Subject: Goose decoy that turns its head

Hello,

We supply goose hunters and guides. Our still decoys work at a distance, but birds flare off when they come close and see nothing move. We want a life-size white-fronted goose, standing alert, that turns its head. It will stand among a dozen still ones on stubble and wet grass. We expect to sell 3,000 a year.

The head should look at least 50 degrees to each side. A quarter turn should take half a second at most, with still spells of a few seconds and uneven length between looks. The body should stir in a breeze, but swing no more than 30 degrees each way and settle within 15 degrees of where it was set. It must keep standing and working in a side wind of 15 m/s, in rain, and down to -10 °C. If something blocks the head, the drive must not burn out.

One person plants it by hand. The crown should then be at least 580 mm above the ground. Complete, it has to fit a bag slot of 650 x 260 x 820 mm and weigh no more than 1.6 kg without its battery. Our customers already own 12 V batteries, whose leads have a switch, a fuse and a two-pole SAE connector. The bird may draw 10 W at most.

Deliver it in the brown base colour, as we paint the markings ourselves. Our dealers must be able to change a failed drive with ordinary hand tools.

The works cost should stay under 45 euros, with tooling spread over three years. How and where it is made is up to you.

Regards,
Purchasing, field equipment

The designer's answer:

**What the wind and the quick look ask for**

At 15 m/s the wind presses with about 140 Pa. The body shows about 0.10 m² from the side and takes 14 N. Head and neck take about 4 N, centred 140 mm above the neck seam. A quarter turn in 0.5 s, with 0.1 s lost in starting and stopping, needs 225 degrees a second.

**Decisions**

1. **Only the head is driven.** Turning the whole bird on its support would need no neck joint. But 1.25 kg at a radius of gyration of about 150 mm is 0.028 kg m². Reaching 3.9 rad/s in 0.1 s then takes 1.1 N m, more than a standard servo's 0.83 N m stall on 5 V. The head alone is 0.22 kg at about 45 mm, which takes 0.018 N m.

2. **A position servo sits in the breast.** A gearmotor with a crank is simple, but it repeats one sweep, and the brief wants uneven looks. A servo goes to any angle and holds it.
   - Need: 0.018 to accelerate, about 0.025 for friction (estimate), and 4 N x 10 mm = 0.04 for wind. That is 0.08 N m against 0.3 steady.
   - Speed: 290 x (1 - 0.08/0.83) = 262 degrees a second.
   - Current: stalled, it would draw 1.7 A, and 5 V x 1.7 A / 0.85 = 10 W leaves nothing for the diode and the controller. So a switch on the board holds it to 1.5 A, tolerance included. That leaves 0.83 x 1.5/1.7 = 0.73 N m at stall.
   - Putting the servo in the breast keeps its weight and every wire out of the head.

3. **Bearings carry the head, and the servo only turns it.** A head fixed straight to the servo would bend its output shaft with 4 N x 145 mm = 0.58 N m, and servos are rated for torque, not side load. So the head sits on an acetal cup, whose spindle runs in two sealed 6901 bearings at 20 mm pitch. The upper one takes about 27 N. A nylon horn enters the spindle as a 7 mm hexagon and carries no weight. Lug and guard stop the head at about 75 degrees, outside the 60 degrees that the controller uses. At stall the lug presses with 0.73 / 0.030 = 24 N.

4. **The head pulls off.** A moulded neck plug enters the cup 30 mm deep. A key carries the torque, and two barbs click into spring tongues. This opens the way to the drive without tools.

5. **The body swings on one stake, without a motor.** The stake stands about 212 mm behind the breast. Side wind on the body turns the tail downwind with 14 N x 30 mm = 0.42 N m, and wind on the head turns it back with 4 N x 136 mm = 0.54 N m. The two largely cancel, and the 0.12 N m that is left stirs the bird in gusts. A wedge in the socket meets the half-milled tip of the stake at 9 degrees, or 12 with the play in the bore. With a stop at 25, a steady side wind would leave the bird 25 to 28 off, and you allow 15.

6. **The orange legs are the spring.** One EPDM strap runs from thigh to thigh under a peg on the stake. Its holes are 272 mm apart for a path of 296 mm, so it stretches 9%. At 36 mm² and a modulus of 3.5 MPa that is 11 N a leg, or 18 N downward. A separate return spring would add parts and cost.

7. **The stake is 10 mm mild steel, 388 mm long, with a blunt point.** Planted 150 mm deep, it sees 14 N x 250 mm + 4 N x 520 mm = 5.6 N m at the ground. Over 98 mm³ that is 57 MPa, and about as much at the peg's hole, against a yield of 235. The depth is for the soil: at 80 mm, 5.6 N m / 40 mm = 140 N on each buried 10 x 40 mm would be 350 kPa, and soft clay yields at about 200. At 150 mm it is 5.6 N m / 75 mm = 75 N on each 10 x 75 mm, or 100 kPa, and about 130 with the 18 N of side force and the thinner point. Another 10 mm would no longer fit your bag slot with the stake in place.

8. **The shells are blown from brown HDPE.** Injection-moulded halves would show crisper feathers. But 0.10 m² at 30 MPa needs a 3,000 kN press, and the halves need a long welded seam. At 9,000 birds over three years, the cost aim decides for blowing. HDPE also stays tough in frost. The body wall is 2.5 mm: 0.3 m² x 2.5 mm x 0.95 g/cm³ = 0.7 kg. The head wall is 2 mm. Both moulds part along spine and belly, so every feather edge has to draw sideways.

9. **Rain is led past the drive.** The neck plug's skirt overlaps the carrier by 7.4 mm, with about 1.2 mm between them. A foam gasket under the carrier is squeezed from 2 to 1.4 mm. Water that still gets in leaves through the leg slots in the belly.

**How each piece is made**

- Body and head: blow-moulded HDPE. Openings are routed and the eye holes drilled, so interfaces do not depend on the blown edge. The shells are then flame-treated, as paint does not hold on plain HDPE.
- Neck plug and stake socket: injection-moulded HDPE, so that they spin-weld to the shells.
- Carrier: injection-moulded ABS, with crush ribs that centre the bearings.
- Cup: moulded acetal, with bearing seat and circlip groove turned afterwards.
- Horn and toggles: moulded PA6. Eyes: moulded black PP.
- Stake: sawn from bright bar, pointed and chamfered on the lathe, milled and drilled. The peg is turned and welded on, then both are powder coated.
- Strap and gasket: die-cut from sheet.
- Board: two-layer FR4, varnished. It carries fuse, reverse-polarity diode, 5 V converter, controller, the switch that limits the servo's current and a current shunt that detects a stall.
- Bought: servo with pads and eyelets, bearings, circlip, screws, sealing screw grommets, connectors, strain relief, cable tie, and lead with SAE plug.

**The lead**

A 5 mm two-core lead enters through a strain relief 118 mm behind the stake. It passes beside the socket and is tied to the servo's case. Enough slack remains to plug it in above the deck.

**Assembly**

1. Thread the strap into the thigh slots and button its toggles through the open belly.
2. Spin-weld the socket into the belly, stopped at its angle so that the wedge faces the tail.
3. Feed in the lead and snap in the strain relief.
4. Snap four grommets into the deck and lay the gasket.
5. Press the bearings into the carrier, insert the cup and fit the circlip. Add servo with horn, then the board, plugs and tie.
6. Lower the drive and fasten it with four screws.
7. Weld the neck plug into the head, snap in the eyes, and push the head on.
8. In the field, plant the stake with its peg towards the tail, turn the body until it drops home, set it midway between its stops, and stretch the strap under the peg.

To change a drive, pull off the head, undo four screws, lift, cut the tie and unplug.

**Check against the brief**

- Life-size, standing alert: drawn upright, with a body about 540 mm long and 230 wide, to be compared with a measured bird before the moulds are cut.
- Head turn: met. 60 degrees each way, about 55 after play in hexagon, key and spline.
- Quarter turn: met by calculation, 90/262 + 0.1 = 0.44 s.
- Uneven pauses, and cut-off when blocked: provided for on the board, to be tested.
- Swing: met on the stake, 9 degrees each way, and about 12 once the play in the socket's bore is taken up. It stirs less than with a wider swing, and stirring in a gentle breeze isn't met yet. At 5 m/s only 0.12 / 9 = 0.013 N m is left, against 30 N x 0.2 x 3 mm = 0.018 of friction on the stake's end (estimate), so it would stay still. The socket's roof needs a small pip to bear there, close to the axis, and the stirring is then to be tested. Whether the round stake itself turns in soft soil is to be tested. A steady side wind can hold the bird against that stop, as the strap's return is weaker than the 0.12 N m. The tang first meets the wedge along an edge, so wear there is to be tested.
- Settling: met on the stake only if the bird is set midway between its stops, as the wedge stops the bird at 9 degrees, or 12 with the play, which leaves 3 of your 15 for wear. Set at one stop, it could end 18 to 24 degrees off at the other. Stake and belly need marks for the middle, which aren't in the model yet. Socket friction should stop the strap's return only about 12 degrees off, so it can leave the bird at the stop. Any turn of the stake in soft soil comes on top, and is to be tested.
- Wind: met for stake and drive. The hold of 150 mm in soft soil is to be tested, with about 130 kPa against the 200 at which soft clay yields.
- Rain and -10 °C: to be tested.
- Planting by hand: to be tested. The blunt point helps, but hard ground will still resist it, and 150 mm takes a harder push than 80.
- Crown height: met, about 660 mm.
- Bag slot: met, about 590 x 232 x 810 mm with the stake in place, which leaves 10 mm of height.
- Mass: 1.49 kg by estimate, so it is to be weighed.
- Supply: 12 V and SAE plug met. Power isn't shown yet: at stall the servo takes 5 V x 1.5 A / 0.85 = 8.8 W, and diode and controller about 0.5 W (estimate), which makes 9.3 W of your 10. That margin rests on estimates. The total is to be measured at stall, and the switch set lower if it runs over.
- Base colour: met. The shells come flame-treated for your paint. The effect fades, so paint them soon; how well your paint grips is to be tested.
- Drive change: met with screwdriver and cutters.
- 3,000 a year: met by the choice of processes, as about 60 birds a week are under a day's work for each mould.
- Cost: not costed, so the 45 euros are unproven. Pieces, assembly and moulds, spread over 9,000 birds, must be priced before release. Blown coloured shells, a standard servo, a single motor and the strap as spring serve it.

One more open point: the horn's hexagon has 0.125 mm of clearance a side, so the bill can move about 8 mm each way. You ask for still spells, though, so this stays open: the hexagon needs a closer fit, or a spring that takes up its play.

design.py (build123d, millimetres) builds the pieces and their assembly, and ends with product, the parts list, where each made piece names the folder of its shop programs. Its other words: bodies: what moves as one, the first standing still; joins: how the copies of a body hold; joints: a tree, each at 0 in the pose drawn; holds_by: the pair that keeps a setting, or hand, or load; stops: copies that meet at the end of a range; cables: drawn only; order: each copy with the way it comes from, and how far; show: about six seconds of the product at work; stands: false if it is held, hung or bolted down; mounted: what a wall, door or bench holds; slings: cloth or cord fast to two bodies; in_place: wound, tied or threaded where it sits; yearly: how many are made in a year; spec: the ratings, loads, sizes and flows of such a product; drives: what moves each axis; tools: tool points with their payload. Part 1 of 2:

FILE: design.py
"""White-fronted goose decoy that turns its head: a blown body on a stake, with a servo drive in the breast."""
import functools
import math
from bisect import bisect
from itertools import accumulate, groupby, pairwise, product as every

from build123d import *


# ---- Layout: the stake is the z axis, planted up to z = 80, and the bird faces -x
NECK_X, DECK_Z, BELLY_Z = -136, 460, 204
SEAM_GAP = 2.5
HEAD_TURN = 15
SWEEP, STOP = 60, 75  # each way from straight ahead, by the program and to the lugs
SWAY = 9  # of the body on its stake, each way
BODY_WALL, HEAD_WALL = 2.5, 2
DRAFT, BORE_DRAFT = 1, 0.55

# ---- Shells. A row is one section: its lower and its upper point on the parting plane (x, z, x, z), its half width,
# how far up it is widest
BODY_ROWS = [
    (-189.5, 460, -82.5, 460, 53.5, 0.5, 2, 2),  # deck
    (-192, 460, -80, 460, 56, 0.5, 2, 2),
    (-193, 456, -79.5, 456, 56.5, 0.5, 2, 2),
    (-199, 443, -78, 452, 60, 0.5, 2, 2),
    (-209, 414, -75, 451, 69, 0.5, 2, 2),
    (-213, 377, -69, 451, 83, 0.5, 2.1, 2),  # breast
    (-208, 331, -60, 452, 95, 0.49, 2.15, 2),
    (-182, 286, -49, 452, 104, 0.48, 2.2, 2),
    (-139, 244, -36, 453, 111, 0.47, 2.3, 2.05),
    (-86, 217, -20, 453, 114, 0.46, 2.45, 2.1),
    (-32, 205, 0, 452, 115, 0.45, 2.7, 2.1),
    (25, 201, 25, 449, 115, 0.45, 2.8, 2.1),  # thighs
    (70, 202, 70, 439, 111, 0.45, 2.8, 2.1),
    (115, 208, 115, 424, 102, 0.46, 2.6, 2.1),
    (155, 226, 155, 411, 88, 0.48, 2.35, 2.15),
    (190, 241, 190, 399, 71, 0.5, 2.2, 2.2),
    (228, 251, 228, 384, 52, 0.5, 2.2, 2.3),
    (262, 263, 262, 371, 36, 0.48, 2.3, 2.4),
    (288, 271, 288, 359, 23, 0.46, 2.6, 2.6),
    (304, 276, 304, 349, 15, 0.46, 3, 3),
    (312, 281, 312, 340, 9, 0.48, 3, 3),
    (315, 298, 315, 322, 4.5, 0.5, 2.4, 2.4),
    (315.5, 309, 315.5, 311, 0.6, 0.5, 2, 2),  # tail
]
HEAD_ROWS = [
    (-53, 0, 53, 0, 53, 0.5, 2, 2),  # seam
    (-55.5, 0, 55.5, 0, 55.5, 0.5, 2, 2),
    (-55.5, 4, 55.5, 4, 55.5, 0.5, 2, 2),
    (-55, 14, 55, 14, 54.5, 0.5, 2, 2),
    (-47, 36, 52, 36, 48.5, 0.5, 2, 2),
    (-39, 66, 49, 66, 41, 0.5, 2, 2),
    (-27, 100, 50, 100, 35.5, 0.5, 2, 2),
    (-25, 130, 50, 134, 34, 0.5, 2, 2),
    (-28, 157, 53, 172, 33.5, 0.5, 2, 2),
    (-30, 170, 53, 210, 34, 0.5, 2, 2),  # throat and nape
    (-35, 174, 43, 256, 35, 0.46, 2.1, 2.1),
    (-39, 177, 12, 279, 34.5, 0.44, 2.2, 2.2),  # crown
    (-45, 178, -19, 277, 32, 0.42, 2.3, 2.3),
    (-52, 181, -44, 271, 27, 0.4, 2.3, 2.3),
    (-59, 187, -59, 258, 22, 0.37, 2.3, 2.1),
    (-66, 192, -66, 235, 18, 0.34, 2.5, 2),  # root of the bill
    (-80, 193, -80, 223, 14.5, 0.34, 2.7, 2),
    (-98, 194, -98, 215, 11.5, 0.38, 2.7, 2),
    (-112, 195, -112, 211, 9.5, 0.42, 2.4, 2),
    (-120, 198, -120, 208, 6, 0.45, 2, 2),
    (-121.5, 202, -121.5, 204, 1, 0.5, 2, 2),
]
BODY_GRID, HEAD_GRID = (4.5, 96), (3, 52)  # step between sections, points in a half section
BODY_BAND, HEAD_BAND = 24, 16  # sections in one lofted face

# ---- Plumage: lines of the side view (x, z)
FLANK_EDGE = [(-66, 409), (-44, 396), (-33, 370), (-10, 347), (37, 341), (100, 339), (124, 326), (140, 302), (148, 275), (143, 252), (120, 232), (74, 217), (50, 212)]
WING_EDGE = [(164, 289), (181, 295), (210, 320), (245, 329), (290, 328), (304, 327)]
COVERT_END = [(128, 330), (148, 352), (164, 374), (164, 394), (152, 412)]
TAIL_EDGE = [(320, 274), (280, 274), (232, 277), (214, 283), (235, 299), (262, 311), (274, 326)]
FLANK_STEP, WING_STEP, TAIL_SPREAD = 6, 5, 14
QUILLS = [
    [(150, 301), (164, 297), (176, 297)], [(142, 314), (165, 305), (187, 304)], [(135, 326), (165, 312), (196, 310)], [(138, 336), (172, 322), (204, 318)],
    [(150, 348), (186, 332), (216, 326)], [(159, 360), (200, 347), (240, 331), (255, 340), (254, 348)],
    [(165, 370), (195, 368), (212, 359), (246, 349), (260, 355), (256, 364)],
    [(168, 378), (200, 374), (228, 369), (240, 373)], [(167, 386), (190, 384), (210, 383)], [(166, 394), (178, 392), (190, 392)],
    [(260, 336), (282, 337), (306, 337)], [(264, 349), (280, 347), (296, 346)], [(264, 361), (272, 358), (280, 356)],  # primaries
    [(232, 288), (265, 287), (310, 286)], [(246, 298), (275, 295), (310, 293)], [(262, 306), (285, 303), (306, 301)], [(280, 317), (298, 314), (318, 311)],  # tail
]
TAIL_TIPS = [(335, 12, 12), (310, 11, 16), (287, 15, 8)]  # height, half height and length of the two wing tips and of the fan
FEATHER_STEP = [(-215, 6), (-160, 6), (-125, 7.5), (-100, 12), (-80, 15), (-50, 17), (0, 18), (200, 17)]  # x, and the step from row to row there
BREAST_END, FEATHERS_END = -112, 178
FEATHER, DOWN, QUILL = (1.2, 1.1, 0.5), (0.8, 1.7, 0.6), (1.2, 1, 0.6)  # a ridge's height, and the run of its two sides for a rise of 1
FURROW, STREAK, CREASE = (1.3, 0.8, 0.7), (0.7, 1.2, 0.8), (0.9, 0.9, 0.9)
RIDGE_FOOT, RIDGE_GAP = 2, 2.2  # a ridge is no wider than the wall, so the shell stays smooth inside
THIGH_X, THIGH_Y, THIGH_FLAT, THIGH_RISE = 16, 78, 11, 0.17
BILL_ROOT = [(-69, 229), (-63, 232), (-59, 221), (-61, 210), (-54, 202), (-58, 193)]
MOUTH = [(-59, 202), (-66, 198), (-80, 202), (-94, 199), (-110, 199)]
BILL_MARKS = [[(-69, 214), (-67, 223), (-76, 219), (-88, 211)], [(-84, 210), (-78, 212), (-73, 215)], [(-115, 201), (-109, 203), (-108, 208)]]  # fold, nostril, nail
BROW = [(-44, 234), (-28, 245), (-8, 247), (12, 240)]
CHEEK = (-10, 202, 48, 38, 5)  # centre x and z, half length, half height, swell
COLLAR_Z, FURROWS_Z = 46, 196  # the neck's furrows run between these heights
EYE_AT, EYE_WAY = (-30, 31, 230), (-0.24, 0.96, 0.12)
EYE_D, EYE_H, LID_R = 10, 3, 7.5
EYE_HOLE, EYE_STEM, EYE_GRIP, EYE_BARB, EYE_CATCH, EYE_CORE = 7, 5, 0.08, 0.3, 2.4, 5

# ---- Stake, legs and socket
STAKE_D, STAKE_TOP, STAKE_FOOT, STAKE_CHAMFER = 10, 318, -70, 0.8
POINT_D, POINT_L = 4, 12  # the stake's blunt point
TANG_L, TANG_PLAY = 8, 0.35  # half of the stake's tip is milled away, and swings beside a wedge in the socket
PEG_Z, PEG_SLOPE, PEG_D, PEG_L, PEG_NOSE = 92, 8, 7, 20, 2
PEG_SHOULDER, PILOT_D, PILOT_L, PILOT_HOLE = 5.55, 4, 5, 4.1
STRAP_X, STRAP_Y, STRAP_W, STRAP_T = 14, 80, 14, 3
STRAP_BEND, STRAP_KNEE = PEG_D / 2, BELLY_Z - 1
WAIST_X, WAIST_W = 10.5, 10  # the strap narrows to the peg
STRAP_SHORT = 12  # each hole is punched this much short of its toggle, so that the strap pulls; it is drawn unstretched, with the toggles in the rubber
STRAP_BED = 0.7  # it beds on the sloping peg, and is drawn this much into it
STRAP_LOOP = PEG_Z - WAIST_X * math.tan(math.radians(PEG_SLOPE)) + STRAP_BED
SLOT_L, SLOT_W, SLOT_CORNER = 15, 7, 1.25  # a spare strap goes in from outside, with its toggle tipped on end
SLOT_Y = STRAP_Y + (SLOT_W - STRAP_T) / 2 - 0.1
TOGGLE_D, TOGGLE_L, TOGGLE_WAIST, STRAP_HOLE, STRAP_CORNER = 4, 18, 3.2, 3, 4
TOGGLE_Z = BELLY_Z + BODY_WALL + TOGGLE_D / 2
STRAP_TOP = TOGGLE_Z + 6
SOCKET_HOLE, SOCKET_FLANGE_R, SOCKET_LIP, SOCKET_WALL, SOCKET_BORE, FUNNEL_H = 80, 44, 1.5, 2.5, 10.5, 50
WELD_PLAY = 0.15  # a side, on the pilots of the two spin welds

# ---- Neck drive
OPENING_D, NOTCH_R, NOTCH_W, NOTCH_CORNER = 72, 39.5, 22, 3
SCREW_CIRCLE_R, SCREW_ANGLE = 43, 45
SCREW, SCREW_PILOT, SCREW_CLEAR = (2.9, 13), 2.2, 3.2
GASKET_T, FLANGE_Z = 2, 1.4  # the foam is squeezed from 2 to 1.4, until the flange lies on the grommets' heads
GROMMET_HOLE, GROMMET_CORNER, GROMMET_HEAD, GROMMET_L = 6, 1.25, 7.5, 12  # square, sealing, for screws ST2.9
GROMMET_CATCH = BODY_WALL  # its catches bear under the deck; the soft seal under its head gives, so that they also snap behind a thicker wall
FLANGE_R, FLANGE_T, UPSTAND, RIB = 48, 2.5, 5, 1.8
FLANGE_TOP = FLANGE_Z + FLANGE_T
SPIGOT_DOWN = 4
BEARING_D, BEARING_OD, BEARING_W, BEARING_SPAN = 12, 24, 6, 20  # 6901-2RS, DIN 625
INNER_RING_OD, OUTER_RING_ID = 15.8, 16.4
SEAT_GRIP, SEAT_PLAY, SEAT_RIBS, SPINDLE_GRIP, TOWER_R, TOWER_BORE_R = 0.2, 0.5, 9, 0.06, 14.4, 10.7
TOWER_TOP = FLANGE_Z + BEARING_SPAN + BEARING_W
GUARD_R, GUARD_TOP, WEB_TOP, LUG_ANGLE = 30, 42, 24, 5.6
GROOVE_D, GROOVE_W, CIRCLIP_T = 11.5, 1.1, 1  # DIN 471, 12 x 1
GROOVE_TOP = FLANGE_Z - 0.15  # end play, for the scatter of the moulded shoulders
SPINDLE_END, SPINDLE_BORE, SHOULDER_R = -2.2, 7, 7.25
HEX_AF, HEX_PLAY, HEX_TOP, SOCKET_TOP = 7, 0.25, 4, 7.5
CUP_Z, CUP_FLOOR, CUP_DEPTH, CUP_R, CUP_WALL = 29, 3, 30, 25, 2
CUP_SEAT = CUP_Z + CUP_FLOOR
CUP_TOP = CUP_SEAT + CUP_DEPTH
TONGUE_W, TONGUE_L, SLIT, KEY_W, KEY_PLAY, CUP_PLAY = 14, 19, 3.5, 4.5, 0.3, 0.15
CATCH_Z, WINDOW = CUP_TOP - 4.5, (8, 4)
BARB, BARB_W, BARB_RAMP, BARB_Z = 0.6, 6, 0.27, CATCH_Z - 0.15  # the head clicks on with about 10 N, and pulls off with about 50
HEAD_MOUTH_R, PLUG_FLANGE_R, PLUG_FLANGE_T, PLUG_WALL, PLUG_SKIRT, PLUG_TOP_R = 51, 53, 1, 2, 8, 31
SPLINE_D, SPLINE_ROOT, SPLINE_TEETH, SPLINE_H, SPLINE_TOP = 5.9, 5.3, 25, 3.8, -4.5  # standard servo spline, 25 T
HORN_D, HORN_FLOOR, HORN_SCREW, SPLINE_PLAY = 10, 1.5, (3, 12), 0.02
SERVO_L, SERVO_W, SERVO_UP, SERVO_DOWN, SERVO_AXIS = 40.4, 20, 10, 26.7, 10.1  # standard servo, from the underside of its ears
EARS_L, EARS_T, EAR_PITCH, EAR_HOLE = 54.5, 2.5, (49.5, 10), 4.4
PAD_D, PAD_T, EYELET_D, EYELET_BORE, EYELET_RIM = 7, 1, 3.6, 3.1, 0.3  # the rubber pads and brass eyelets that come with it
COLLAR_D, COLLAR_H, COVER_D, SERVO_WIRE, LEAD_OUT = 13, 1.6, 10, 1.3, 9.8
SERVO_MID, LEAD_Z = SERVO_AXIS - SERVO_L / 2, 4 - SERVO_DOWN
SERVO_Z = SPLINE_TOP - SPLINE_H - COLLAR_H - SERVO_UP
EAR_HOLES = [(SERVO_MID + a * EAR_PITCH[0] / 2, b * EAR_PITCH[1] / 2) for a, b in every((-1, 1), repeat=2)]
POST_D = 6

# ---- Board and leads
BOARD_R, BOARD_EDGE, BOARD_HALF, BOARD_T, BOARD_Z = 35, 11.5, 28, 1.6, -12
BOARD_HOLES = [(-23.5, 16.5), (23.5, 16.5)]
XH_PITCH, XH_PIN, XH_SIDES, XH_H, XH_WALL, XH_PLUG_H = 2.5, 0.64, (-3.4, 2.35), 7, 0.8, 9.8  # JST XH
SUPPLY_PORT, SERVO_PORT = (14, 16.5, 2, 1), (-13, 16.5, 3, 0.95)  # x, y, ways, drill
CABLE_D, CORE_D = 5, 1.5
TIE_W, TIE_T, TIE_Z = 2.5, 1, -19  # ties the lead to the servo's case
CABLE_X, CABLE_Z, CABLE_SLOPE = 118, 210, 18
BUSH_HOLE, BUSH_FLATS, BUSH_PANEL, BUSH_HEAD, BUSH_HEAD_T, BUSH_L = 10, 9, 2, 13, 5.6, 14
SPOT_D, SPOT_DEPTH = 14, 0.7  # thins the wall to what the bushing takes
PLUG_AT, PLUG_LEAN = (47, -88, 0.6), -5
PLUG_W, PLUG_T, PLUG_L, PLUG_NOSE, PLUG_NECK = 15, 8.5, 68, 12, 6  # two-pole SAE pattern

BASE = (Align.CENTER, Align.CENTER, Align.MIN)
TOP = (Align.CENTER, Align.CENTER, Align.MAX)
CABLE_WAY = Vector(math.sin(math.radians(CABLE_SLOPE)), 0, -math.cos(math.radians(CABLE_SLOPE)))
CABLE_SEAT = Plane((CABLE_X, 0, CABLE_Z), z_dir=CABLE_WAY, x_dir=CABLE_WAY.cross(Vector(0, 1, 0)))
PEG_AXIS = Plane(Pos(0, 0, PEG_Z) * Rot(0, 90 + PEG_SLOPE, 0))
EYE_SEATS = [Plane((EYE_AT[0], side * EYE_AT[1], EYE_AT[2]), z_dir=(EYE_WAY[0], side * EYE_WAY[1], EYE_WAY[2])) for side in (-1, 1)]
FLANGE_HOLES = PolarLocations(SCREW_CIRCLE_R, 4, SCREW_ANGLE).locations


# ---- Sculpting: a shell's side is a net of points, lofted, with the feather edges standing on it as ridges
def ramp(t):
    """A smooth step from 0 to 1."""
    return 0 if t <= 0 else 1 if t >= 1 else t * t * (3 - 2 * t)


def mix(a, b, t):
    return [u + (v - u) * t for u, v in zip(a, b)]


def scatter(a, b):
    """-1 to 1, so that no two feathers are alike."""
    return math.sin(12.9 * a + 78.2 * b + 3.7 * a * b)


def faired(points, passes):
    """A smooth run of points inside a polygon, by cutting its corners."""
    for _ in range(passes):
        points = [points[0], *(mix(a, b, t) for a, b in pairwise(points) for t in (0.25, 0.75)), points[-1]]
    return points


def picked(points, run, places):
    """The points at the given places along a run."""
    spans = [min(bisect(run, s), len(run) - 1) for s in places]
    return [mix(points[k - 1], points[k], (s - run[k - 1]) / (run[k] - run[k - 1])) for k, s in zip(spans, places)]


def evenly(points, count):
    run = [0, *accumulate(math.dist(a, b) for a, b in pairwise(points))]
    return picked(points, run, [run[-1] * k / (count - 1) for k in range(count)])


def curve(points):
    """A smooth curve inside a polygon."""
    return Edge.make_bspline(list(points), [0] * 3 + list(range(len(points) - 2)) + [len(points) - 3] * 3, 3)


def left_of(line, x, z):
    """Distance from a line of the side view, positive on its left."""
    best = math.inf
    for a, b in pairwise(line):
        way = complex(*b) - complex(*a)
        p = (complex(x, z) - complex(*a)) / way
        far = abs(p - min(max(p.real, 0), 1)) * abs(way)
        if far < abs(best):
            best = math.copysign(far, p.imag)
    return best


def drawn_on(line):
    """The line, faired, and carried on straight past both its ends."""
    return [mix(line[1], line[0], 9), *faired(line, 2), mix(line[-2], line[-1], 9)]


FLANK_LINE, WING_LINE, COVERT_LINE, TAIL_LINE, BILL_LINE = map(drawn_on, (FLANK_EDGE, WING_EDGE, COVERT_END, TAIL_EDGE, BILL_ROOT))


def sections(rows, grid):
    """One side of a shell as a net of points: half sections at close steps along the rows, closer at both ends."""
    step, count = grid
    rows = faired(rows, 5)
    run = [0, *accumulate(max(math.dist(a[:2], b[:2]), math.dist(a[2:4], b[2:4]), abs(a[4] - b[4])) for a, b in pairwise(rows))]
    places = [0]
    while places[-1] < run[-1]:
        places.append(places[-1] + min(step, 1.2 + 0.3 * places[-1], 1.2 + 0.04 * (run[-1] - places[-1])))
    net = []
    for ux, uz, tx, tz, half, widest, full_under, full_top in picked(rows, run, [s * run[-1] / places[-1] for s in places]):
        outline = []
        for k in range(601):
            turn = math.pi * k / 600 - 0.15 * math.sin(k * math.pi / 150)
            power, reach = (2 / full_under, -widest) if k < 300 else (2 / full_top, 1 - widest)
            x, z = mix((ux, uz), (tx, tz), widest + reach * abs(math.cos(turn)) ** power)
            outline.append((x, half * math.sin(turn) ** power if k % 600 else 0, z))
        net.append([Vector(*p) for p in evenly(outline, count)])
    return net


def normals(net):
    """The outward normal at each point of a net."""
    out = []
    for before, row, after in zip([net[0], *net], net, [*net[1:], net[-1]]):
        row = [Vector(row[1].X, -row[1].Y, row[1].Z), *row, Vector(row[-2].X, -row[-2].Y, row[-2].Z)]
        ways = [(b - a).cross(d - c).normalized() for a, b, c, d in zip(before, after, row, row[2:])]
        out.append([n * math.copysign(1, ways[len(ways) // 2].Y) for n in ways])
    return out


def seated(p, n, seat, radius):
    """The point, drawn onto a flat seat if it lies near it."""
    share = 1 - ramp(((p - seat.origin).length - radius) / radius)
    return p + n * (share * (seat.origin - p).dot(seat.z_dir) / n.dot(seat.z_dir)) if share else p


def pad_height(x, y):
    """The flat of the belly, and the rise round it: a disc for the socket, and a bar out to the thighs.
    It is level from thigh to thigh, so that the mould draws sideways"""
    thigh = max(math.hypot(x - THIGH_X, max(y - THIGH_Y, 0)) - THIGH_FLAT, 0)
    disc = max(math.hypot(x, y) - SOCKET_FLANGE_R - 3, 0)
    return THIGH_RISE * min(thigh, disc / 3) ** 2


def body_form(p, n):
    """Sinks the wing behind the flank and the undertail below the wing; raises tail, thighs and wing tips."""
    x, y, z = p
    flank, wing = left_of(FLANK_LINE, x, z), left_of(WING_LINE, x, z)
    outside = ramp(0.15 + flank / 16) * ramp((x + 70) / 70)
    sunk = FLANK_STEP * outside * (1 - ramp(flank / 60)) * ramp(y / 80)
    sunk += WING_STEP * outside * ramp(0.2 - wing / 14) * (1 - ramp(-wing / 45)) * ramp((x - 135) / 40) * ramp(y / 40)
    x, y, z = seated(p - n * sunk, n, CABLE_SEAT, BUSH_HEAD)
    y += TAIL_SPREAD * ramp(0.55 - left_of(TAIL_LINE, x, z) / 16) * (1 - ramp((z - 278) / 45)) * ramp(y / 22) * ramp((x - 190) / 45)
    pad, low = pad_height(x, y), z - BELLY_Z
    blended = (low**-4 + pad**-4) ** -0.25 if min(low, pad) > 0 else 0
    z += (blended - low) * (1 - ramp((low - 35) / 40))
    x += ramp((x - 255) / 60) * sum(long * math.exp(-abs(1.25 * (z - at) / half) ** 3) for at, half, long in TAIL_TIPS)
    return Vector(x, y, z)


def head_form(p, n):
    """Raises the cheek and the root of the bill, and sinks the eye."""
    x, y, z = p
    cx, cz, long, high, swell = CHEEK
    cheek = ramp((1 - math.hypot((x - cx) / long, (z - cz) / high)) / (0.4 + 0.6 * ramp((z - cz + high) / high)))
    out = swell * cheek * ramp(y / 28) - 1.8 * (1 - ramp(math.hypot(x - EYE_AT[0], z - EYE_AT[2]) / 22))
    out += 1.2 * ramp(0.5 - left_of(BILL_LINE, x, z) / 7) * ramp((x + 100) / 35) * ramp((z - 185) / 8) * ramp((-45 - x) / 8) * (1 - ramp((z - 232) / 8))
    return seated(p + n * out, n, EYE_SEATS[1], LID_R + 1)


def formed(rows, grid, form):
    net = sections(rows, grid)
    return [net[0], *([form(p, n) for p, n in zip(*pair)] for pair in zip(net[1:], normals(net)[1:]))]


@functools.cache
def body_net():
    return formed(BODY_ROWS, BODY_GRID, body_form)


@functools.cache
def head_net():
    return formed(HEAD_ROWS, HEAD_GRID, head_form)


def on_net(net, i, j):
    a, b = min(max(int(i), 0), len(net) - 2), min(max(int(j), 0), len(net[0]) - 2)
    near, far = (row[b] + (row[b + 1] - row[b]) * (j - b) for row in net[a:a + 2])
    return near + (far - near) * (i - a)


def traced(net, lines, step):
    """Lines of the side view, carried onto a net."""
    flat = [(p.X, p.Z, i, j) for i, row in enumerate(net) for j, p in enumerate(row)]

    def place(x, z):
        _, _, i, j = min(flat, key=lambda p: abs(p[0] - x) + abs(p[1] - z))
        for _ in range(3):
            p = on_net(net, i, j)
            a, b = on_net(net, i + 0.1, j) - p, on_net(net, i, j + 0.1) - p
            cross = 10 * (a.X * b.Z - a.Z * b.X)
            i += min(max(((x - p.X) * b.Z - (z - p.Z) * b.X) / cross, -1), 1)
            j += min(max(((z - p.Z) * a.X - (x - p.X) * a.Z) / cross, -1), 1)
        return i, j

    lines = [faired(line, 3) for line in lines]
    return [[place(*p) for p in evenly(line, max(round(sum(math.dist(*ends) for ends in pairwise(line)) / step), 7))] for line in lines]


def scallops(net, first, last, length, across, bow):
    """Staggered rows of round feather tips from one section to another; length gives the step from row to row at a point."""
    count, i, row, way = len(net[0]) - 1, first, 0, math.copysign(1, last - first)
    while (last - i) * way > 0:
        middle = on_net(net, i, count / 2)
        step = way * length(middle) / (on_net(net, i + 1, count / 2) - middle).length
        for k in range(across + 1):
            tip, centre = i + 0.14 * step * scatter(row, k), k + row % 2 / 2 + 0.1 * scatter(k, row)
            turns = [way * (5 - m) / 4 for m in range(11)]
            yield [(tip - bow * step * (1 - math.cos(t)), count * (centre + 0.55 * math.sin(t)) / across) for t in turns]
        i, row = i + step, row + 1


def ridge(spots, high, left, right):
    """A raised edge through (point, normal, side) spots. It dies away at both ends, and is eased where the mould would not draw"""
    last = len(spots) - 1
    flanks = lambda side, draw: (max(left, side.Y / draw), max(right, -side.Y / draw))
    heights = [min(high, 0.45 + 1.3 * n.Y, max(RIDGE_FOOT / sum(flanks(side, 0.8 * n.Y)), 0.42)) for _, n, side in spots]
    heights = [h * (1 - 1.3 * (1 - min(min(k, last - k) / min(last / 2, 3), 1)) ** 3) for k, h in enumerate(heights)]
    heights[0] = heights[-1] = -0.22
    used = [0] * len(spots)
    outward = [sorted(pair, key=lambda k: spots[k][0].Y) for pair in pairwise(range(last + 1))]
    for a, b in sorted(outward, key=lambda pair: spots[pair[0]][0].Y):
        step = spots[b][0] - spots[a][0]
        steepest = spots[a][1].Y * step.length**2 / max(step.Y, 0.01)
        heights[b] = min(heights[b], heights[a] + (0.8 - 0.5 * abs(spots[a][2].Y)) * steepest)
        for k in (a, b):
            used[k] = max(used[k], (heights[b] - heights[a]) / steepest)
    cuts = []
    for (p, n, side), height, share in zip(spots, heights, used):
        crest, runs = p + n * height, flanks(side, n.Y * (0.9 - 0.85 * share))
        cuts.append([crest, *(crest - (n + side * run) * (max(height, 0) + 0.55) for run in (runs[0], -runs[1]))])
    rails = [curve(points) for points in zip(*cuts)]
    sides = [Face.make_surface_from_curves(a, b) for a, b in pairwise([*rails, rails[0]])]
    return [Solid(Shell([*sides, *(Face(Wire.make_polygon(end)) for end in (cuts[0], cuts[-1]))]))] if max(heights) > 0.4 else []


def ridges(net, least, families):
    """Ridges along paths on a net. Each runs as far as its zone reaches, the skin has the least draft and no earlier ridge is in its way."""
    ways, taken, solids = normals(net), {}, []
    cell = lambda p: tuple(math.floor(c / RIDGE_GAP) for c in p)
    near = lambda p: (q for shift in every((-1, 0, 1), repeat=3) for q in taken.get(tuple(map(sum, zip(cell(p), shift))), ()))
    for paths, section, zone in families:
        free = lambda p, n, side: p.Y > 4 and n.Y > 0.04 + least * abs(side.Y) and zone(*p) and all(math.dist(tuple(p), q) > RIDGE_GAP for q in near(p))
        for path in paths:
            path = [(i, j) for i, j in path if 4 < i < len(net) - 5 and 0.5 < j < len(net[0]) - 1.5]
            points, ups = [on_net(net, *at) for at in path], [on_net(ways, *at).normalized() for at in path]
            if len(points) < 5:
                continue
            spots = [(p, n, (b - a).cross(n).normalized()) for a, p, b, n in zip([points[0], *points], points, [*points[1:], points[-1]], ups)]
            spots = max((list(run) for ok, run in groupby(spots, lambda spot: free(*spot)) if ok), key=len, default=[])
            if len(spots) >= 5 and (spots[0][0] - spots[-1][0]).length > 6:
                solids += ridge(spots, *section)
                for q in evenly([tuple(p) for p, *_ in spots], 5 * len(spots)):
                    taken.setdefault(cell(q), []).append(q)
    return solids


def body_ridges():
    """Edges of flank, wing and tail, the long quills, the fine breast, and the scallops of flank and wing. Their barbs are"""
    net = body_net()
    length = lambda p: picked(FEATHER_STEP, [x for x, _ in FEATHER_STEP], [p.X])[0][1]
    clear = lambda x, y, z: z < DECK_Z - 3 and (z > BELLY_Z + 40 or pad_height(x, y) > 1.2 * (z - BELLY_Z) + 2)
    wing = lambda x, y, z: x > FLANK_EDGE[0][0] + 4 and left_of(FLANK_LINE, x, z) > 0
    flank = lambda x, y, z: clear(x, y, z) and not wing(x, y, z) and (x < FLANK_EDGE[-1][0] or z > FLANK_EDGE[-1][1])
    coverts = lambda x, y, z: wing(x, y, z) and z > COVERT_END[0][1] - 5 and left_of(COVERT_LINE, x, z) > -2
    breast, end = (next(i for i, row in enumerate(net) if row[len(row) // 2].X > x) for x in (BREAST_END, FEATHERS_END))
    return ridges(net, 0.13, [
        (traced(net, [FLANK_EDGE, TAIL_EDGE[3:6], *(line[::-1] for line in (WING_EDGE, *QUILLS))], 7), QUILL, clear),
        (scallops(net, 6, breast, length, 9, 0.75), DOWN, clear),
        (scallops(net, breast + 2, end, length, 11, 1.3), FEATHER, flank),
        (scallops(net, breast, end, length, 13, 1.3), FEATHER, coverts),
    ])


def head_ridges():
    """Lines of the bill, lids and brow, the fine collar, the neck's furrows, and the streaks of crown and cheek."""
    net, (ex, _, ez), (cx, cz, long, high, _) = head_net(), EYE_AT, CHEEK
    count = len(net[0]) - 1
    collar, throat = (next(i for i, row in enumerate(net) if row[len(row) // 2].Z > z) for z in (COLLAR_Z + 2, FURROWS_Z))
    lids = [[(ex + LID_R * math.cos(t), ez + LID_R * math.sin(t)) for t in (math.radians(start + 25 * k) for k in range(7))] for start in (15, 195)]
    furrows, streaks = [], []
    for k, run in every(range(-18, 24), range(7)):
        top = throat + 5 - 10 * run - 5 * (k % 2) - scatter(k, run)
        furrows.append([(i, count * (k + 0.27 * (throat - i) + 0.25 * math.sin(0.55 * i + 0.7 * k)) / 23) for i in (top - 0.9 * m for m in range(11))])
    for row, k in every(range(5), range(-7, 9)):
        fan, start = k + row % 2 / 2 + 0.15 * scatter(k, row), ex - 24 + 20 * row + 4 * scatter(row, k)
        streaks.append([(x, ez - 4 + fan * (6 + 0.028 * x) - 0.004 * (x - cx) ** 2) for x in (start + 6 * m for m in range(4))])
    return ridges(net, 0.22, [
        (traced(net, [BILL_ROOT, MOUTH, *BILL_MARKS, *lids, BROW], 2.5), CREASE, lambda x, y, z: True),
        (scallops(net, collar, 4, lambda p: 6, 7, 0.7), DOWN, lambda x, y, z: z > 3),
        (furrows, FURROW, lambda x, y, z: z > COLLAR_Z - 2 and math.hypot((x - cx) / long, (min(z, cz) - cz) / high) > 0.85),
        (traced(net, streaks, 3), STREAK, lambda x, y, z: z > cz - high and y > 12 and math.hypot(x - ex, z - ez) > EYE_D),
    ])


def half_solid(net, band):
    """The solid between one side's net and the parting plane, lofted in bands."""
    tip = sum(p.X for p in net[-1]) / len(net[-1])
    eased = [[(a + b * 4 + c) / 6 for a, b, c in zip(*rows)] for rows in zip(net, net[1:], net[2:])]
    curves = [curve(row) for row in (net[0], *eased, [Vector(tip, p.Y, p.Z) for p in net[-1]])]
    cuts = [0, *range(len(net) - 1, band // 2, -band)[::-1]]
    skin = [Shell.make_loft([Wire([c]) for c in curves[a:b + 1]]).face() for a, b in pairwise(cuts)]
    chords = [Edge.make_line(c @ 0, c @ 1) for c in (curves[0], curves[-1])]
    spine = [e for f in skin for e in f.edges() if abs((e @ 0.5).Y) < 1e-6]
    return Solid(Shell([*skin, Face(Wire([curves[0], chords[0]])), Face(Wire([curves[-1], chords[1]])), Face(Wire(spine + chords))]))


def body_half():
    return half_solid(body_net(), BODY_BAND).fuse(*body_ridges())


def head_half():
    return half_solid(head_net(), HEAD_BAND).fuse(*head_ridges())


def room_net(net, wall, way):
    """The inside of a shell: its net sunk by the wall, from the inner face of its flat end; way points from that end into the room."""
    rows = [[p - n * wall for p, n in zip(*pair)] for pair in zip(net[3:], normals(net)[3:])]
    rows = [[Vector(q.X, max(q.Y, p.Y / 5), q.Z) for p, q in zip(*pair)] for pair in zip(net[3:], rows)]
    level, middle = net[0][0].Z + way * wall, (net[0][0] + net[0][-1]) / 2
    rim = [p + (middle - p).normalized() * 1.2 for p in net[0]]
    return [*([Vector(p.X, p.Y, level) for p in row] for row in (rim, rows[0])), *rows[1:]]


def skin_of(half, level):
    """The outer faces of a half solid, and the half rim of its flat end at that level."""
    flats = half.faces().filter_by(GeomType.PLANE)
    end = min(flats, key=lambda f: abs(f.center().Z - level))
    return half.faces() - [end, flats.sort_by(SortBy.AREA)[-1]], end.edges().sort_by(SortBy.LENGTH)[-1]


def blown(half, net, band, wall, mouth, way):
    """A shell of even wall from one half's skin, with a mouth in its flat end."""
    level, faces = net[0][0].Z, [Face.extrude(e, (0, 0, way * wall)) for e in mouth.edges()]
    for solid, sunk in ((half, 0), (half_solid(room_net(net, wall, way), band), way * wall)):
        skin, rim = skin_of(solid, level + sunk)
        faces += [*skin, *Compound(skin).mirror(Plane.XZ).faces(), Face(Wire([rim, rim.mirror(Plane.XZ)]), [Pos(0, 0, sunk) * mouth])]
    return Solid(Shell(faces))


# ---- Sketches and features that pieces share
def lean(height, angle=DRAFT):
    """How far a drafted wall leans over that height."""
    return height * math.tan(math.radians(angle))


def outline(*points):
    """A half section through (radius, height) points, to be revolved."""
    with BuildSketch(Plane.XZ) as section:
        Polygon(*points, align=None)
    return section.sketch


def opening():
    """The drive's way into the deck; the notch passes the servo's ears and clocks the carrier."""
    with BuildSketch() as way:
        Circle(OPENING_D / 2)
        RectangleRounded(NOTCH_R, NOTCH_W, NOTCH_CORNER, align=(Align.MAX, Align.CENTER))
    return way.sketch


def bush_hole():
    with BuildSketch() as hole:
        Circle(BUSH_HOLE / 2)
        Rectangle(2 * BUSH_HOLE, BUSH_FLATS, mode=Mode.INTERSECT)
    return hole.sketch


def spline(play=0):
    with BuildSketch() as teeth:
        Polygon(*(Vector((SPLINE_ROOT if k % 2 else SPLINE_D) / 2 + play, 0).rotate(Axis.Z, 180 * k / SPLINE_TEETH) for k in range(2 * SPLINE_TEETH)), align=None)
    return teeth.sketch


def ways(port):
    """Where the pins of a connector stand, about its middle."""
    return [((k - (port[2] - 1) / 2) * XH_PITCH, 0) for k in range(port[2])]


# ---- Made pieces
def make_body():
    shell = blown(body_half(), body_net(), BODY_BAND, BODY_WALL, Pos(NECK_X, 0, DECK_Z) * opening().face().outer_wire(), -1)
    with BuildPart() as body:
        add(shell)
        with BuildSketch(Plane((NECK_X, 0, DECK_Z + 1))), Locations(*FLANGE_HOLES):
            RectangleRounded(GROMMET_HOLE, GROMMET_HOLE, GROMMET_CORNER)
        extrude(amount=-2 * BODY_WALL, mode=Mode.SUBTRACT)
        with BuildSketch(Plane.XY.offset(BELLY_Z - 1)):
            Circle(SOCKET_HOLE / 2)
            with Locations((STRAP_X, -SLOT_Y), (STRAP_X, SLOT_Y)):
                RectangleRounded(SLOT_L, SLOT_W, SLOT_CORNER)  # pass the strap, and drain the body
        extrude(amount=3 * BODY_WALL, mode=Mode.SUBTRACT)
        extrude(CABLE_SEAT.offset(1) * bush_hole(), amount=-2 * BODY_WALL, mode=Mode.SUBTRACT)
        with Locations(CABLE_SEAT.offset(-SPOT_DEPTH)):
            Cylinder(SPOT_D / 2, BODY_WALL, align=BASE, mode=Mode.SUBTRACT)
    return body.part


def make_head():
    shell = blown(head_half(), head_net(), HEAD_BAND, HEAD_WALL, Wire.make_circle(HEAD_MOUTH_R), 1)
    with BuildPart() as head:
        add(shell)
        with Locations(*(seat.offset(1) for seat in EYE_SEATS)):
            Hole(EYE_HOLE / 2, 3 * HEAD_WALL)
    return head.part


def make_eye():
    """Its hollow stem fills the hole, and gives while its barb snaps behind the head's wall."""
    stem, core = (EYE_HOLE + EYE_GRIP) / 2, EYE_CORE / 2
    barb = EYE_HOLE / 2 + EYE_BARB
    with BuildPart() as eye:
        with BuildSketch(Plane.XZ):
            with BuildLine():
                Polyline((0, EYE_H), (0, EYE_H / 2), (core - 1, EYE_H / 2), (core, 0.5), (core + lean(EYE_STEM), -EYE_STEM), (stem - 0.4, -EYE_STEM), (barb, -EYE_CATCH - 0.4),
                         (barb, -EYE_CATCH), (stem, -EYE_CATCH), (stem, 0), (EYE_D / 2, 0), (EYE_D / 2, 0.5))
                TangentArc((0, EYE_H), (EYE_D / 2, 0.5), tangent=(1, 0))
            make_face()
        revolve(axis=Axis.Z)
    return eye.part


def cup_wall(z):
    """The radius of the cup's bore at that height."""
    return CUP_R + lean(z - CUP_SEAT)


def plug_notches():
    """The two openings through which the mould forms the tops of the barbs; they also vent the head."""
    with BuildPart() as notches:
        with BuildSketch(Plane.XY.offset(BARB_Z - SEAM_GAP)):
            with PolarLocations(CUP_R - 0.2, 2, 90):
                Rectangle(2 * CUP_WALL + 1.6, BARB_W + 0.4)
        extrude(amount=CUP_TOP - BARB_Z + 2 * PLUG_WALL, taper=-3)
    return notches.part


def make_neck_plug():
    """Closes the neck and carries its spigot. A blown shell can't have this recess, so it is moulded apart and spin-welded in"""
    foot, roof, catch = (z - SEAM_GAP for z in (CUP_SEAT, CUP_TOP + 1.5, BARB_Z))
    spigot = lambda z: cup_wall(z + SEAM_GAP) - CUP_PLAY
    pilot, top = HEAD_MOUTH_R - WELD_PLAY, roof + PLUG_WALL
    skirt = pilot - 0.8 * PLUG_WALL
    barb = outline((spigot(catch) - 1, catch - 2.6), (spigot(catch) - 0.1, catch - 2.6), (spigot(catch) + BARB, catch - 0.8),
                   (spigot(catch) + BARB, catch - BARB_RAMP), (spigot(catch), catch), (spigot(catch) - 1, catch))
    sweep = math.degrees(BARB_W / CUP_R)
    notches = plug_notches()
    with BuildPart() as plug:
        revolve(outline(
            (0, foot), (spigot(foot) - 1.2, foot), (spigot(foot + 2), foot + 2), (spigot(roof), roof), (PLUG_TOP_R, roof),
            (skirt - lean(PLUG_SKIRT), PLUG_SKIRT - 0.3), (skirt, -PLUG_FLANGE_T), (PLUG_FLANGE_R, -PLUG_FLANGE_T), (PLUG_FLANGE_R, 0),
            (pilot, 0), (pilot - lean(HEAD_WALL), HEAD_WALL), (pilot - 2 * lean(PLUG_SKIRT), PLUG_SKIRT), (PLUG_TOP_R + 1.5, top), (spigot(top) - PLUG_WALL, top),
            (spigot(foot) - PLUG_WALL, foot + PLUG_WALL + 1), (spigot(foot) - PLUG_WALL - 1, foot + PLUG_WALL), (0, foot + PLUG_WALL)), axis=Axis.Z)
        add(notches, mode=Mode.SUBTRACT)
        for turn in (90, 270):
            revolve(barb.rotate(Axis.Z, turn - sweep / 2), Axis.Z, sweep)
        with BuildSketch(Plane.XY.offset(roof)):  # key, which carries the torque
            with Locations((CUP_R + 0.8, 0)):
                Rectangle(2 * CUP_WALL, KEY_W - KEY_PLAY)
        key = extrude(amount=-CUP_DEPTH / 2, taper=BORE_DRAFT)
        extrude(key.faces().sort_by(Axis.Z)[0], amount=2, dir=(0, 0, -1), taper=25)  # lead-in
    return plug.part


def cup_slots():
    """The key's slot at +x, which ends on the stop lug, and the slits that free the two tongues."""
    with BuildPart() as slots:
        with BuildSketch(Plane.XY.offset(CUP_TOP)), Locations((CUP_R + 3, 0)):
            Rectangle(10, KEY_W)
        extrude(amount=GUARD_TOP - CUP_TOP, taper=BORE_DRAFT)
        with BuildSketch(Plane.XY.offset(CUP_TOP)), GridLocations(TONGUE_W + SLIT, 2 * CUP_R, 2, 2):
            Rectangle(SLIT, 10)
        extrude(amount=-TONGUE_L, taper=BORE_DRAFT)
    return slots.part


def make_cup():
    """Holds the head's spigot; its two tongues have windows, into which the barbs click."""
    seat, end, groove = (BEARING_D + SPINDLE_GRIP) / 2, SPINDLE_END, GROOVE_TOP - GROOVE_W
    slots = cup_slots()
    with BuildPart() as cup:
        revolve(outline(
            (0, end), (seat - 0.5, end), (seat, end + 0.5), (seat, groove), (GROOVE_D / 2, groove), (GROOVE_D / 2, GROOVE_TOP), (seat, GROOVE_TOP),
            (seat, TOWER_TOP), (SHOULDER_R, TOWER_TOP), (SHOULDER_R, CUP_Z), (cup_wall(CUP_Z) + CUP_WALL, CUP_Z), (cup_wall(CUP_TOP) + CUP_WALL, CUP_TOP),
            (cup_wall(CUP_TOP) + 0.8, CUP_TOP), (cup_wall(CUP_TOP - 1.8), CUP_TOP - 1.8), (CUP_R, CUP_SEAT),
            (SPINDLE_BORE / 2 + lean(CUP_SEAT - SOCKET_TOP), CUP_SEAT), (SPINDLE_BORE / 2, SOCKET_TOP + CUP_WALL), (0, SOCKET_TOP + CUP_WALL)), axis=Axis.Z)
        add(slots, mode=Mode.SUBTRACT)
        with Locations((0, 0, CATCH_Z)):
            Box(WINDOW[0], 3 * CUP_R, WINDOW[1], align=TOP, mode=Mode.SUBTRACT)
        with BuildSketch(Plane.XY.offset(GUARD_TOP)):  # stop lug
            with Locations((CUP_R + 4, 0)):
                Rectangle(6, KEY_W - lean(2 * (CUP_TOP - GUARD_TOP), BORE_DRAFT))
        extrude(amount=CUP_Z - GUARD_TOP, taper=DRAFT)
        with BuildSketch(Plane.XY.offset(end)):  # socket for the horn
            RegularPolygon((HEX_AF + HEX_PLAY) / 2 + lean(HEX_TOP - end, BORE_DRAFT), 6, major_radius=False)
        extrude(amount=SOCKET_TOP - end, taper=BORE_DRAFT, mode=Mode.SUBTRACT)
        with Locations((0, 0, end)):
            Cone(HEX_AF / 2 + 1, HEX_AF / 2, 1, align=BASE, mode=Mode.SUBTRACT)
    return cup.part


def make_horn():
    """Takes the servo's spline, and keys into the spindle with a hexagon that carries no weight."""
    foot, shoulder = SPLINE_TOP - SPLINE_H + 0.8, SPLINE_TOP + HORN_FLOOR
    with BuildPart() as horn:
        with Locations((0, 0, foot)):
            Cone(HORN_D / 2, HORN_D / 2 - lean(shoulder - foot), shoulder - foot, align=BASE)
        with BuildSketch(Plane.XY.offset(shoulder)):
            RegularPolygon(HEX_AF / 2 + lean(HEX_TOP - shoulder, BORE_DRAFT), 6, major_radius=False)
        extrude(amount=HEX_TOP - shoulder, taper=BORE_DRAFT)
        chamfer(horn.faces().sort_by(Axis.Z)[-1].edges(), 0.5)
        extrude(Pos(0, 0, foot) * spline(SPLINE_PLAY), amount=SPLINE_TOP - foot, dir=(0, 0, 1), mode=Mode.SUBTRACT)
        with Locations((0, 0, HEX_TOP)):
            Cone(SCREW_CLEAR / 2 + lean(HEX_TOP - SPLINE_TOP), SCREW_CLEAR / 2, HEX_TOP - SPLINE_TOP, align=TOP, mode=Mode.SUBTRACT)
    return horn.part


def make_carrier():
    seat, upper = (BEARING_OD + SEAT_PLAY) / 2, FLANGE_Z + BEARING_SPAN
    lower, spigot = FLANGE_Z + BEARING_W, OPENING_D / 2 - 0.2
    grip, mouth = (BEARING_OD - SEAT_GRIP) / 2, seat + lean(BEARING_W, BORE_DRAFT)
    ribs = [outline((grip, z), (grip, z + way * (BEARING_W - 1.5)), (seat + 0.4, z + way * (BEARING_W - 0.6)), (seat + 0.4, z)) for z, way in ((lower, -1), (upper, 1))]
    with BuildPart() as carrier:
        revolve(outline(
            (mouth, FLANGE_Z), (spigot - RIB, FLANGE_Z), (spigot - RIB + lean(SPIGOT_DOWN + FLANGE_Z), -SPIGOT_DOWN), (spigot - 0.7, -SPIGOT_DOWN),
            (spigot - lean(SPIGOT_DOWN), 1 - SPIGOT_DOWN), (spigot, FLANGE_Z), (FLANGE_R, FLANGE_Z),
            (FLANGE_R - lean(FLANGE_T + UPSTAND), FLANGE_TOP + UPSTAND), (FLANGE_R - 1.6 + lean(UPSTAND), FLANGE_TOP + UPSTAND), (FLANGE_R - 1.6, FLANGE_TOP),
            (TOWER_R + 1, FLANGE_TOP), (TOWER_R + lean(TOWER_TOP - FLANGE_TOP, BORE_DRAFT), FLANGE_TOP + 1), (TOWER_R, TOWER_TOP),
            (seat + 0.5, TOWER_TOP), (mouth, TOWER_TOP - 0.5), (seat, upper), (TOWER_BORE_R + lean(upper - lower), upper), (TOWER_BORE_R, lower),
            (seat, lower)), axis=Axis.Z)
        for turn, rib in every(range(SEAT_RIBS), ribs):  # undrafted crush ribs, which centre the bearings
            revolve(rib.rotate(Axis.Z, 360 * turn / SEAT_RIBS - 3), Axis.Z, 6)
        with BuildSketch(Plane.XY.offset(FLANGE_TOP)):  # guard, whose ends stop the cup's lug
            with BuildLine(mode=Mode.PRIVATE):
                arc = CenterArc((0, 0), GUARD_R, STOP + LUG_ANGLE, 360 - 2 * (STOP + LUG_ANGLE))
            SlotArc(arc, FLANGE_T)
        extrude(amount=GUARD_TOP - FLANGE_TOP, dir=(0, 0, 1), taper=BORE_DRAFT)
        with BuildSketch(Plane.XY.offset(FLANGE_TOP)):  # webs from tower to guard
            with PolarLocations((TOWER_R + GUARD_R) / 2 - 0.3, 3, 100, 160, endpoint=True):
                Rectangle(GUARD_R - TOWER_R + 0.6, RIB)
        extrude(amount=WEB_TOP - FLANGE_TOP, taper=BORE_DRAFT)
        for places, foot in ((EAR_HOLES, SERVO_Z + EARS_T + PAD_T), (BOARD_HOLES, BOARD_Z)):  # posts
            taper = lean(FLANGE_Z - foot, BORE_DRAFT)
            with Locations((0, 0, foot)), Locations(*places):
                Cone(POST_D / 2, POST_D / 2 + taper, FLANGE_Z - foot, align=BASE)
                Cone((SCREW_PILOT + taper) / 2, (SCREW_PILOT - taper) / 2, FLANGE_Z - foot, align=BASE, mode=Mode.SUBTRACT)
        with Locations((0, 0, FLANGE_Z)):  # the lower bearing passes between the posts
            Cone(mouth + lean(FLANGE_Z - SERVO_Z, BORE_DRAFT), mouth, FLANGE_Z - SERVO_Z, align=TOP, mode=Mode.SUBTRACT)
        with Locations(*FLANGE_HOLES):
            Cylinder(SCREW_CLEAR / 2, FLANGE_TOP, align=BASE, mode=Mode.SUBTRACT)
    return carrier.part


def gasket_sketch():
    way = opening()
    with BuildSketch() as flat:
        Circle(FLANGE_R)
        add(way, mode=Mode.SUBTRACT)
        with Locations(*FLANGE_HOLES), Locations((GROMMET_HEAD / 2, 0)):
            RectangleRounded(2 * GROMMET_HEAD + 0.4, GROMMET_HEAD + 0.4, 1, mode=Mode.SUBTRACT)
    return flat.sketch


def make_gasket():
    with BuildPart() as gasket:
        extrude(gasket_sketch(), amount=GASKET_T)
    return gasket.part


def make_board():
    with BuildPart() as board:
        with BuildSketch():
            Circle(BOARD_R)
            with Locations((0, BOARD_EDGE)):
                Rectangle(2 * BOARD_HALF, BOARD_R, align=(Align.CENTER, Align.MIN), mode=Mode.INTERSECT)
        extrude(amount=BOARD_T)
        with Locations(*BOARD_HOLES):
            Hole(SCREW_CLEAR / 2)
        for port in (SUPPLY_PORT, SERVO_PORT):
            with Locations(port[:2]), Locations(*ways(port)):
                Hole(port[3] / 2)
    return board.part


def make_socket():
    """A funnel, which guides the stake and spreads its leverage over the belly, and a tube, whose closed top bears on the stake's end.
    z = 0 is the belly's face."""
    deep, pilot = STAKE_TOP - BELLY_Z, SOCKET_HOLE / 2 - WELD_PLAY
    bore = lambda z: SOCKET_BORE / 2 + lean(deep - z, BORE_DRAFT)
    tube, mouth, sway = lambda z: bore(z) + SOCKET_WALL, pilot - SOCKET_WALL, math.radians(SWAY)
    flank = math.degrees(math.atan2(STAKE_D / 2 * math.cos(sway), STAKE_D / 2 * math.sin(sway) - TANG_PLAY))
    with BuildPart() as socket:
        revolve(outline(
            (0, -SOCKET_LIP), (SOCKET_FLANGE_R - 0.5, -SOCKET_LIP), (SOCKET_FLANGE_R, -1), (SOCKET_FLANGE_R, 0), (pilot, 0), (pilot - lean(BODY_WALL), BODY_WALL),
            (tube(FUNNEL_H), FUNNEL_H + 1), (tube(deep), deep + 1), (tube(deep) - 1.5, deep + SOCKET_WALL), (0, deep + SOCKET_WALL)), axis=Axis.Z)
        for turn in (0, 90):  # gussets
            for z, reach in ((0.4 * FUNNEL_H, 0.7 * pilot), (deep - TANG_L, tube(deep - TANG_L) + 0.5)):
                with BuildSketch(Plane.XY.rotated((0, 0, turn)).offset(z)):
                    Rectangle(2 * reach, SOCKET_WALL + 0.4 - lean(2 * z, BORE_DRAFT))
            loft(ruled=True)
        revolve(outline((0, -SOCKET_LIP), (mouth + 0.5, -SOCKET_LIP), (mouth - 0.3, BODY_WALL), (bore(FUNNEL_H), FUNNEL_H), (bore(deep), deep), (0, deep)),
                axis=Axis.Z, mode=Mode.SUBTRACT)
        with BuildSketch(Plane.XY.offset(deep)):  # wedge, which ends the sway both ways
            with Locations((TANG_PLAY, 0)):
                Polygon((0, 0), *(Vector(bore(deep) + 1, 0).rotate(Axis.Z, flank * k / 2) for k in range(-2, 3)), align=None)
        extrude(amount=TANG_L - 0.5, dir=(0, 0, -1), taper=BORE_DRAFT)
        with Locations((0.7 * bore(deep), 0, deep + SOCKET_WALL)):
            Cone(1.4, 1.6, TANG_L, align=TOP, mode=Mode.SUBTRACT)  # cores the wedge out
    return socket.part


def make_stake():
    with BuildPart() as stake:
        with Locations((0, 0, STAKE_FOOT + POINT_L)):
            Cylinder(STAKE_D / 2, STAKE_TOP - STAKE_FOOT - POINT_L, align=BASE)
            Cone(POINT_D / 2, STAKE_D / 2, POINT_L, align=TOP)
        chamfer(stake.edges().filter_by(GeomType.CIRCLE).sort_by(Axis.Z)[-1], STAKE_CHAMFER)
        with Locations((STAKE_D / 2, 0, STAKE_TOP)):
            Box(STAKE_D, STAKE_D, TANG_L, align=TOP, mode=Mode.SUBTRACT)
        with Locations(PEG_AXIS):
            Cylinder(PILOT_HOLE / 2, STAKE_D, align=BASE, mode=Mode.SUBTRACT)
            Cone(0, PILOT_HOLE / 2, 0.3 * PILOT_HOLE, align=TOP, mode=Mode.SUBTRACT)
    return stake.part


def make_peg():
    with BuildPart() as peg:
        Cylinder(PEG_D / 2, PEG_L, align=BASE)
        fillet(peg.edges().sort_by(Axis.Z)[-1], PEG_NOSE)
        Cylinder(PILOT_D / 2, PILOT_L, align=TOP)
    return peg.part


def make_strap():
    """Both legs: one elastic strip from thigh to thigh, as it lies under the peg. Buttoned on the toggles, its legs stretch and its holes lie inside the thighs."""
    middle = STRAP_BEND + STRAP_T / 2
    knee, waist = STRAP_Y - middle, (WAIST_X - STRAP_X, WAIST_W)
    splay = math.atan2(knee, STRAP_KNEE - STRAP_LOOP)
    below_knee = STRAP_SHORT - (TOGGLE_Z - STRAP_KNEE) - splay * middle
    widths = [(*waist, 0), (*waist, STRAP_LOOP), (0, STRAP_W, STRAP_KNEE), (0, STRAP_W, STRAP_TOP)]
    with BuildPart() as strap:
        with BuildSketch(Plane.YZ):
            centres = Polygon((0, STRAP_LOOP), (knee, STRAP_KNEE), (knee, STRAP_TOP + 10), (-knee, STRAP_TOP + 10), (-knee, STRAP_KNEE), align=None, mode=Mode.PRIVATE)
            offset(centres, STRAP_BEND + STRAP_T, mode=Mode.ADD)
            offset(centres, STRAP_BEND, mode=Mode.SUBTRACT)
        extrude(amount=STRAP_W, both=True)
        with BuildSketch(Plane.XZ) as side:
            Polygon(*((x + w / 2, z) for x, w, z in widths), *((x - w / 2, z) for x, w, z in widths[::-1]), align=None)
            fillet(side.vertices().group_by(Axis.Y)[-1], STRAP_CORNER)
        extrude(amount=2 * STRAP_Y, both=True, mode=Mode.INTERSECT)
        for way in (-1, 1):  # holes for the toggles
            with Locations(Location((0, way * knee, STRAP_KNEE), (-way * math.degrees(splay), 0, 0))), Locations((0, way * middle, -below_knee)):
                Cylinder(STRAP_HOLE / 2, 2 * STRAP_T, rotation=(90, 0, 0), mode=Mode.SUBTRACT)
    return strap.part


def make_toggle():
    """Goes through the strap's end, and lies across the slot inside the thigh."""
    half = [(TOGGLE_WAIST / 2, STRAP_T / 2), (TOGGLE_D / 2, STRAP_T / 2 + 0.4), (TOGGLE_D / 2, TOGGLE_L / 2 - 1.5), (TOGGLE_D / 2 - 0.8, TOGGLE_L / 2), (0, TOGGLE_L / 2)]
    with BuildPart() as toggle:
        with BuildSketch():
            Polygon(*((r, -y) for r, y in half[::-1]), *half, align=None)
        revolve(axis=Axis.Y)
    return toggle.part

# ---- Bought pieces
def make_screw(size, tapping=True):
    """Pan head with a cross recess."""
    d, length = size
    point = (0.8 if tapping else 0.1) * d
    with BuildPart() as screw:
        Cylinder(0.94 * d, 0.8 * d, align=BASE)
        fillet(screw.edges().sort_by(Axis.Z)[-1], 0.4 * d)
        with Locations((0, 0, 0.8 * d)):
            for turn in (0, 90):
                Box(d, 0.22 * d, 0.5 * d, rotation=(0, 0, turn), align=TOP, mode=Mode.SUBTRACT)
        Cylinder(d / 2, length - point, align=TOP)
        with Locations((0, 0, -length)):
            Cone((d - point) / 2, d / 2, point, align=BASE)
    return screw.part


def make_grommet():
    """Snaps into the deck, whose face is z = 0. Its end is closed, and the screw locks its catches behind the wall.
    The soft seal under its head is drawn as part of the head"""
    half, catch = GROMMET_HOLE / 2 - 0.1, -GROMMET_CATCH
    side = [(GROMMET_HEAD / 2, FLANGE_Z), (GROMMET_HEAD / 2, 0), (half, 0), (half, catch), (half + 0.5, catch), (half - 0.5, -GROMMET_L)]
    with BuildPart() as grommet:
        extrude(outline(*side, *((-x, z) for x, z in side[::-1])), amount=GROMMET_HEAD / 2, both=True)
        with BuildSketch():
            Rectangle(2 * GROMMET_HEAD, 2 * GROMMET_HEAD)
            RectangleRounded(2 * half, 2 * half, GROMMET_CORNER, mode=Mode.SUBTRACT)
            Rectangle(GROMMET_HEAD, 2 * (half - GROMMET_CORNER), mode=Mode.SUBTRACT)
        extrude(amount=-GROMMET_L, mode=Mode.SUBTRACT)
        chamfer(grommet.edges().filter_by(Axis.Z).group_by(Axis.Z)[-1], 0.8)
        Hole(SCREW_PILOT / 2, GROMMET_L - 1.5)
    return grommet.part


def make_ring(bore, outside):
    """One ring of a ball bearing; the outer one with its balls and seals."""
    with BuildPart() as ring:
        Cylinder(outside / 2, BEARING_W, align=BASE)
        Hole(bore / 2)
        chamfer(ring.edges().filter_by(GeomType.CIRCLE), 0.3)
    return ring.part


def make_circlip():
    inner, lug, wide, gap, back, eye = GROOVE_D / 2, 3.3, 3.4, 3.3, 1.8, 1.7
    across = (gap + wide) / 2
    with BuildPart() as clip:
        with BuildSketch() as flat:
            with Locations((0, 0.2 * back)):
                Circle(inner + 0.8 * back)
            with Locations((-across, -0.6 * inner), (across, -0.6 * inner)):
                Rectangle(wide, inner + lug, align=(Align.CENTER, Align.MAX))
            Circle(inner + lug, mode=Mode.INTERSECT)
            Circle(inner, mode=Mode.SUBTRACT)
            Rectangle(gap, inner + 2 * lug, align=(Align.CENTER, Align.MAX), mode=Mode.SUBTRACT)
            fillet(flat.vertices(), 0.15 * back)
            down = math.sqrt((inner + lug - eye) ** 2 - across**2)
            with Locations((-across, -down), (across, -down)):
                Circle(eye / 2, mode=Mode.SUBTRACT)
        extrude(amount=CIRCLIP_T)
    return clip.part


def make_servo_case():
    with BuildPart() as case:
        with Locations((SERVO_MID, 0, SERVO_UP)):
            Box(SERVO_L, SERVO_W, SERVO_UP + SERVO_DOWN, align=TOP)
        fillet(case.edges().filter_by(Axis.Z), 1)
        for z in (SERVO_UP / 2, -0.65 * SERVO_DOWN):  # seams between lid, middle and floor
            with BuildSketch(Plane.XY.offset(z)), Locations((SERVO_MID, 0)):
                Rectangle(SERVO_L + 1, SERVO_W + 1)
                Rectangle(SERVO_L - 0.5, SERVO_W - 0.5, mode=Mode.SUBTRACT)
            extrude(amount=0.25, mode=Mode.SUBTRACT)
        with BuildSketch():
            with Locations((SERVO_MID, 0)):
                RectangleRounded(EARS_L, SERVO_W, 1.6)
            with Locations(*EAR_HOLES):
                Circle(EAR_HOLE / 2, mode=Mode.SUBTRACT)
        extrude(amount=EARS_T)
        with BuildSketch(Plane.XY.offset(SERVO_UP)):
            Circle(COLLAR_D / 2)
            with Locations((-COLLAR_D / 2 - 1.5, 0)):
                Circle(COVER_D / 2)
        extrude(amount=COLLAR_H)
        with Locations((0, 0, SERVO_UP + COLLAR_H)):
            Hole(SPLINE_D / 2 + 0.2, 2)
        with Locations((SERVO_AXIS, 0, LEAD_Z)):
            Box(3, 3 * SERVO_WIRE + 0.6, SERVO_WIRE + 0.6, mode=Mode.SUBTRACT)  # where the lead comes out
    return case.part


def make_pad():
    """Lines one hole of the servo's ears, and keeps the gears' noise from the shell."""
    with BuildPart() as pad:
        with Locations((0, 0, -PAD_T), (0, 0, EARS_T)):
            Cylinder(PAD_D / 2, PAD_T, align=BASE)
        Cylinder(EAR_HOLE / 2, EARS_T, align=BASE)
        Hole(EYELET_D / 2)
    return pad.part


def make_eyelet():
    """Stands in the pad, so that the screw tightens on brass."""
    with BuildPart() as eyelet:
        with Locations((0, 0, -PAD_T)):
            Cylinder(EYELET_D / 2, EARS_T + 2 * PAD_T, align=BASE)
            Cylinder(PAD_D / 2 - 0.5, EYELET_RIM, align=TOP)
        Hole(EYELET_BORE / 2)
    return eyelet.part


def make_tie():
    """Goes round the servo's case and the lead beside it."""
    with BuildPart() as tie:
        with BuildSketch():
            with BuildSketch(mode=Mode.PRIVATE) as bundle:
                with Locations((SERVO_MID, 0)):
                    RectangleRounded(SERVO_L, SERVO_W, 1)
                with Locations((-SUPPLY_PORT[0], (SERVO_W + CABLE_D) / 2)):
                    Circle(CABLE_D / 2)
                make_hull()
            offset(bundle.sketch, TIE_T, mode=Mode.ADD)
            add(bundle.sketch, mode=Mode.SUBTRACT)
        extrude(amount=TIE_W / 2, both=True)
        with Locations((SERVO_MID, -SERVO_W / 2, 0)):
            Box(4.5, 3.8, 4.5, align=(Align.CENTER, Align.MAX, Align.CENTER))  # head
    return tie.part


def make_servo_output():
    """The output shaft; z = 0 is its end."""
    with BuildPart() as output:
        extrude(spline(), amount=SPLINE_H - 0.4, dir=(0, 0, -1))
        with Locations((0, 0, 0.4 - SPLINE_H)):
            Cylinder(SPLINE_D / 2, 2.4, align=TOP)
        Hole(HORN_SCREW[0] / 2, SPLINE_H + 1)
    return output.part


def make_servo_lead():
    with BuildPart() as lead:  # the stub that leaves the case
        with Locations(*(Location((SERVO_AXIS - 1.4, k * SERVO_WIRE * 0.98, LEAD_Z), (0, 90, 0)) for k in (-1, 0, 1))):
            Cylinder(SERVO_WIRE / 2, LEAD_OUT + 1.4, align=BASE)
    return lead.part
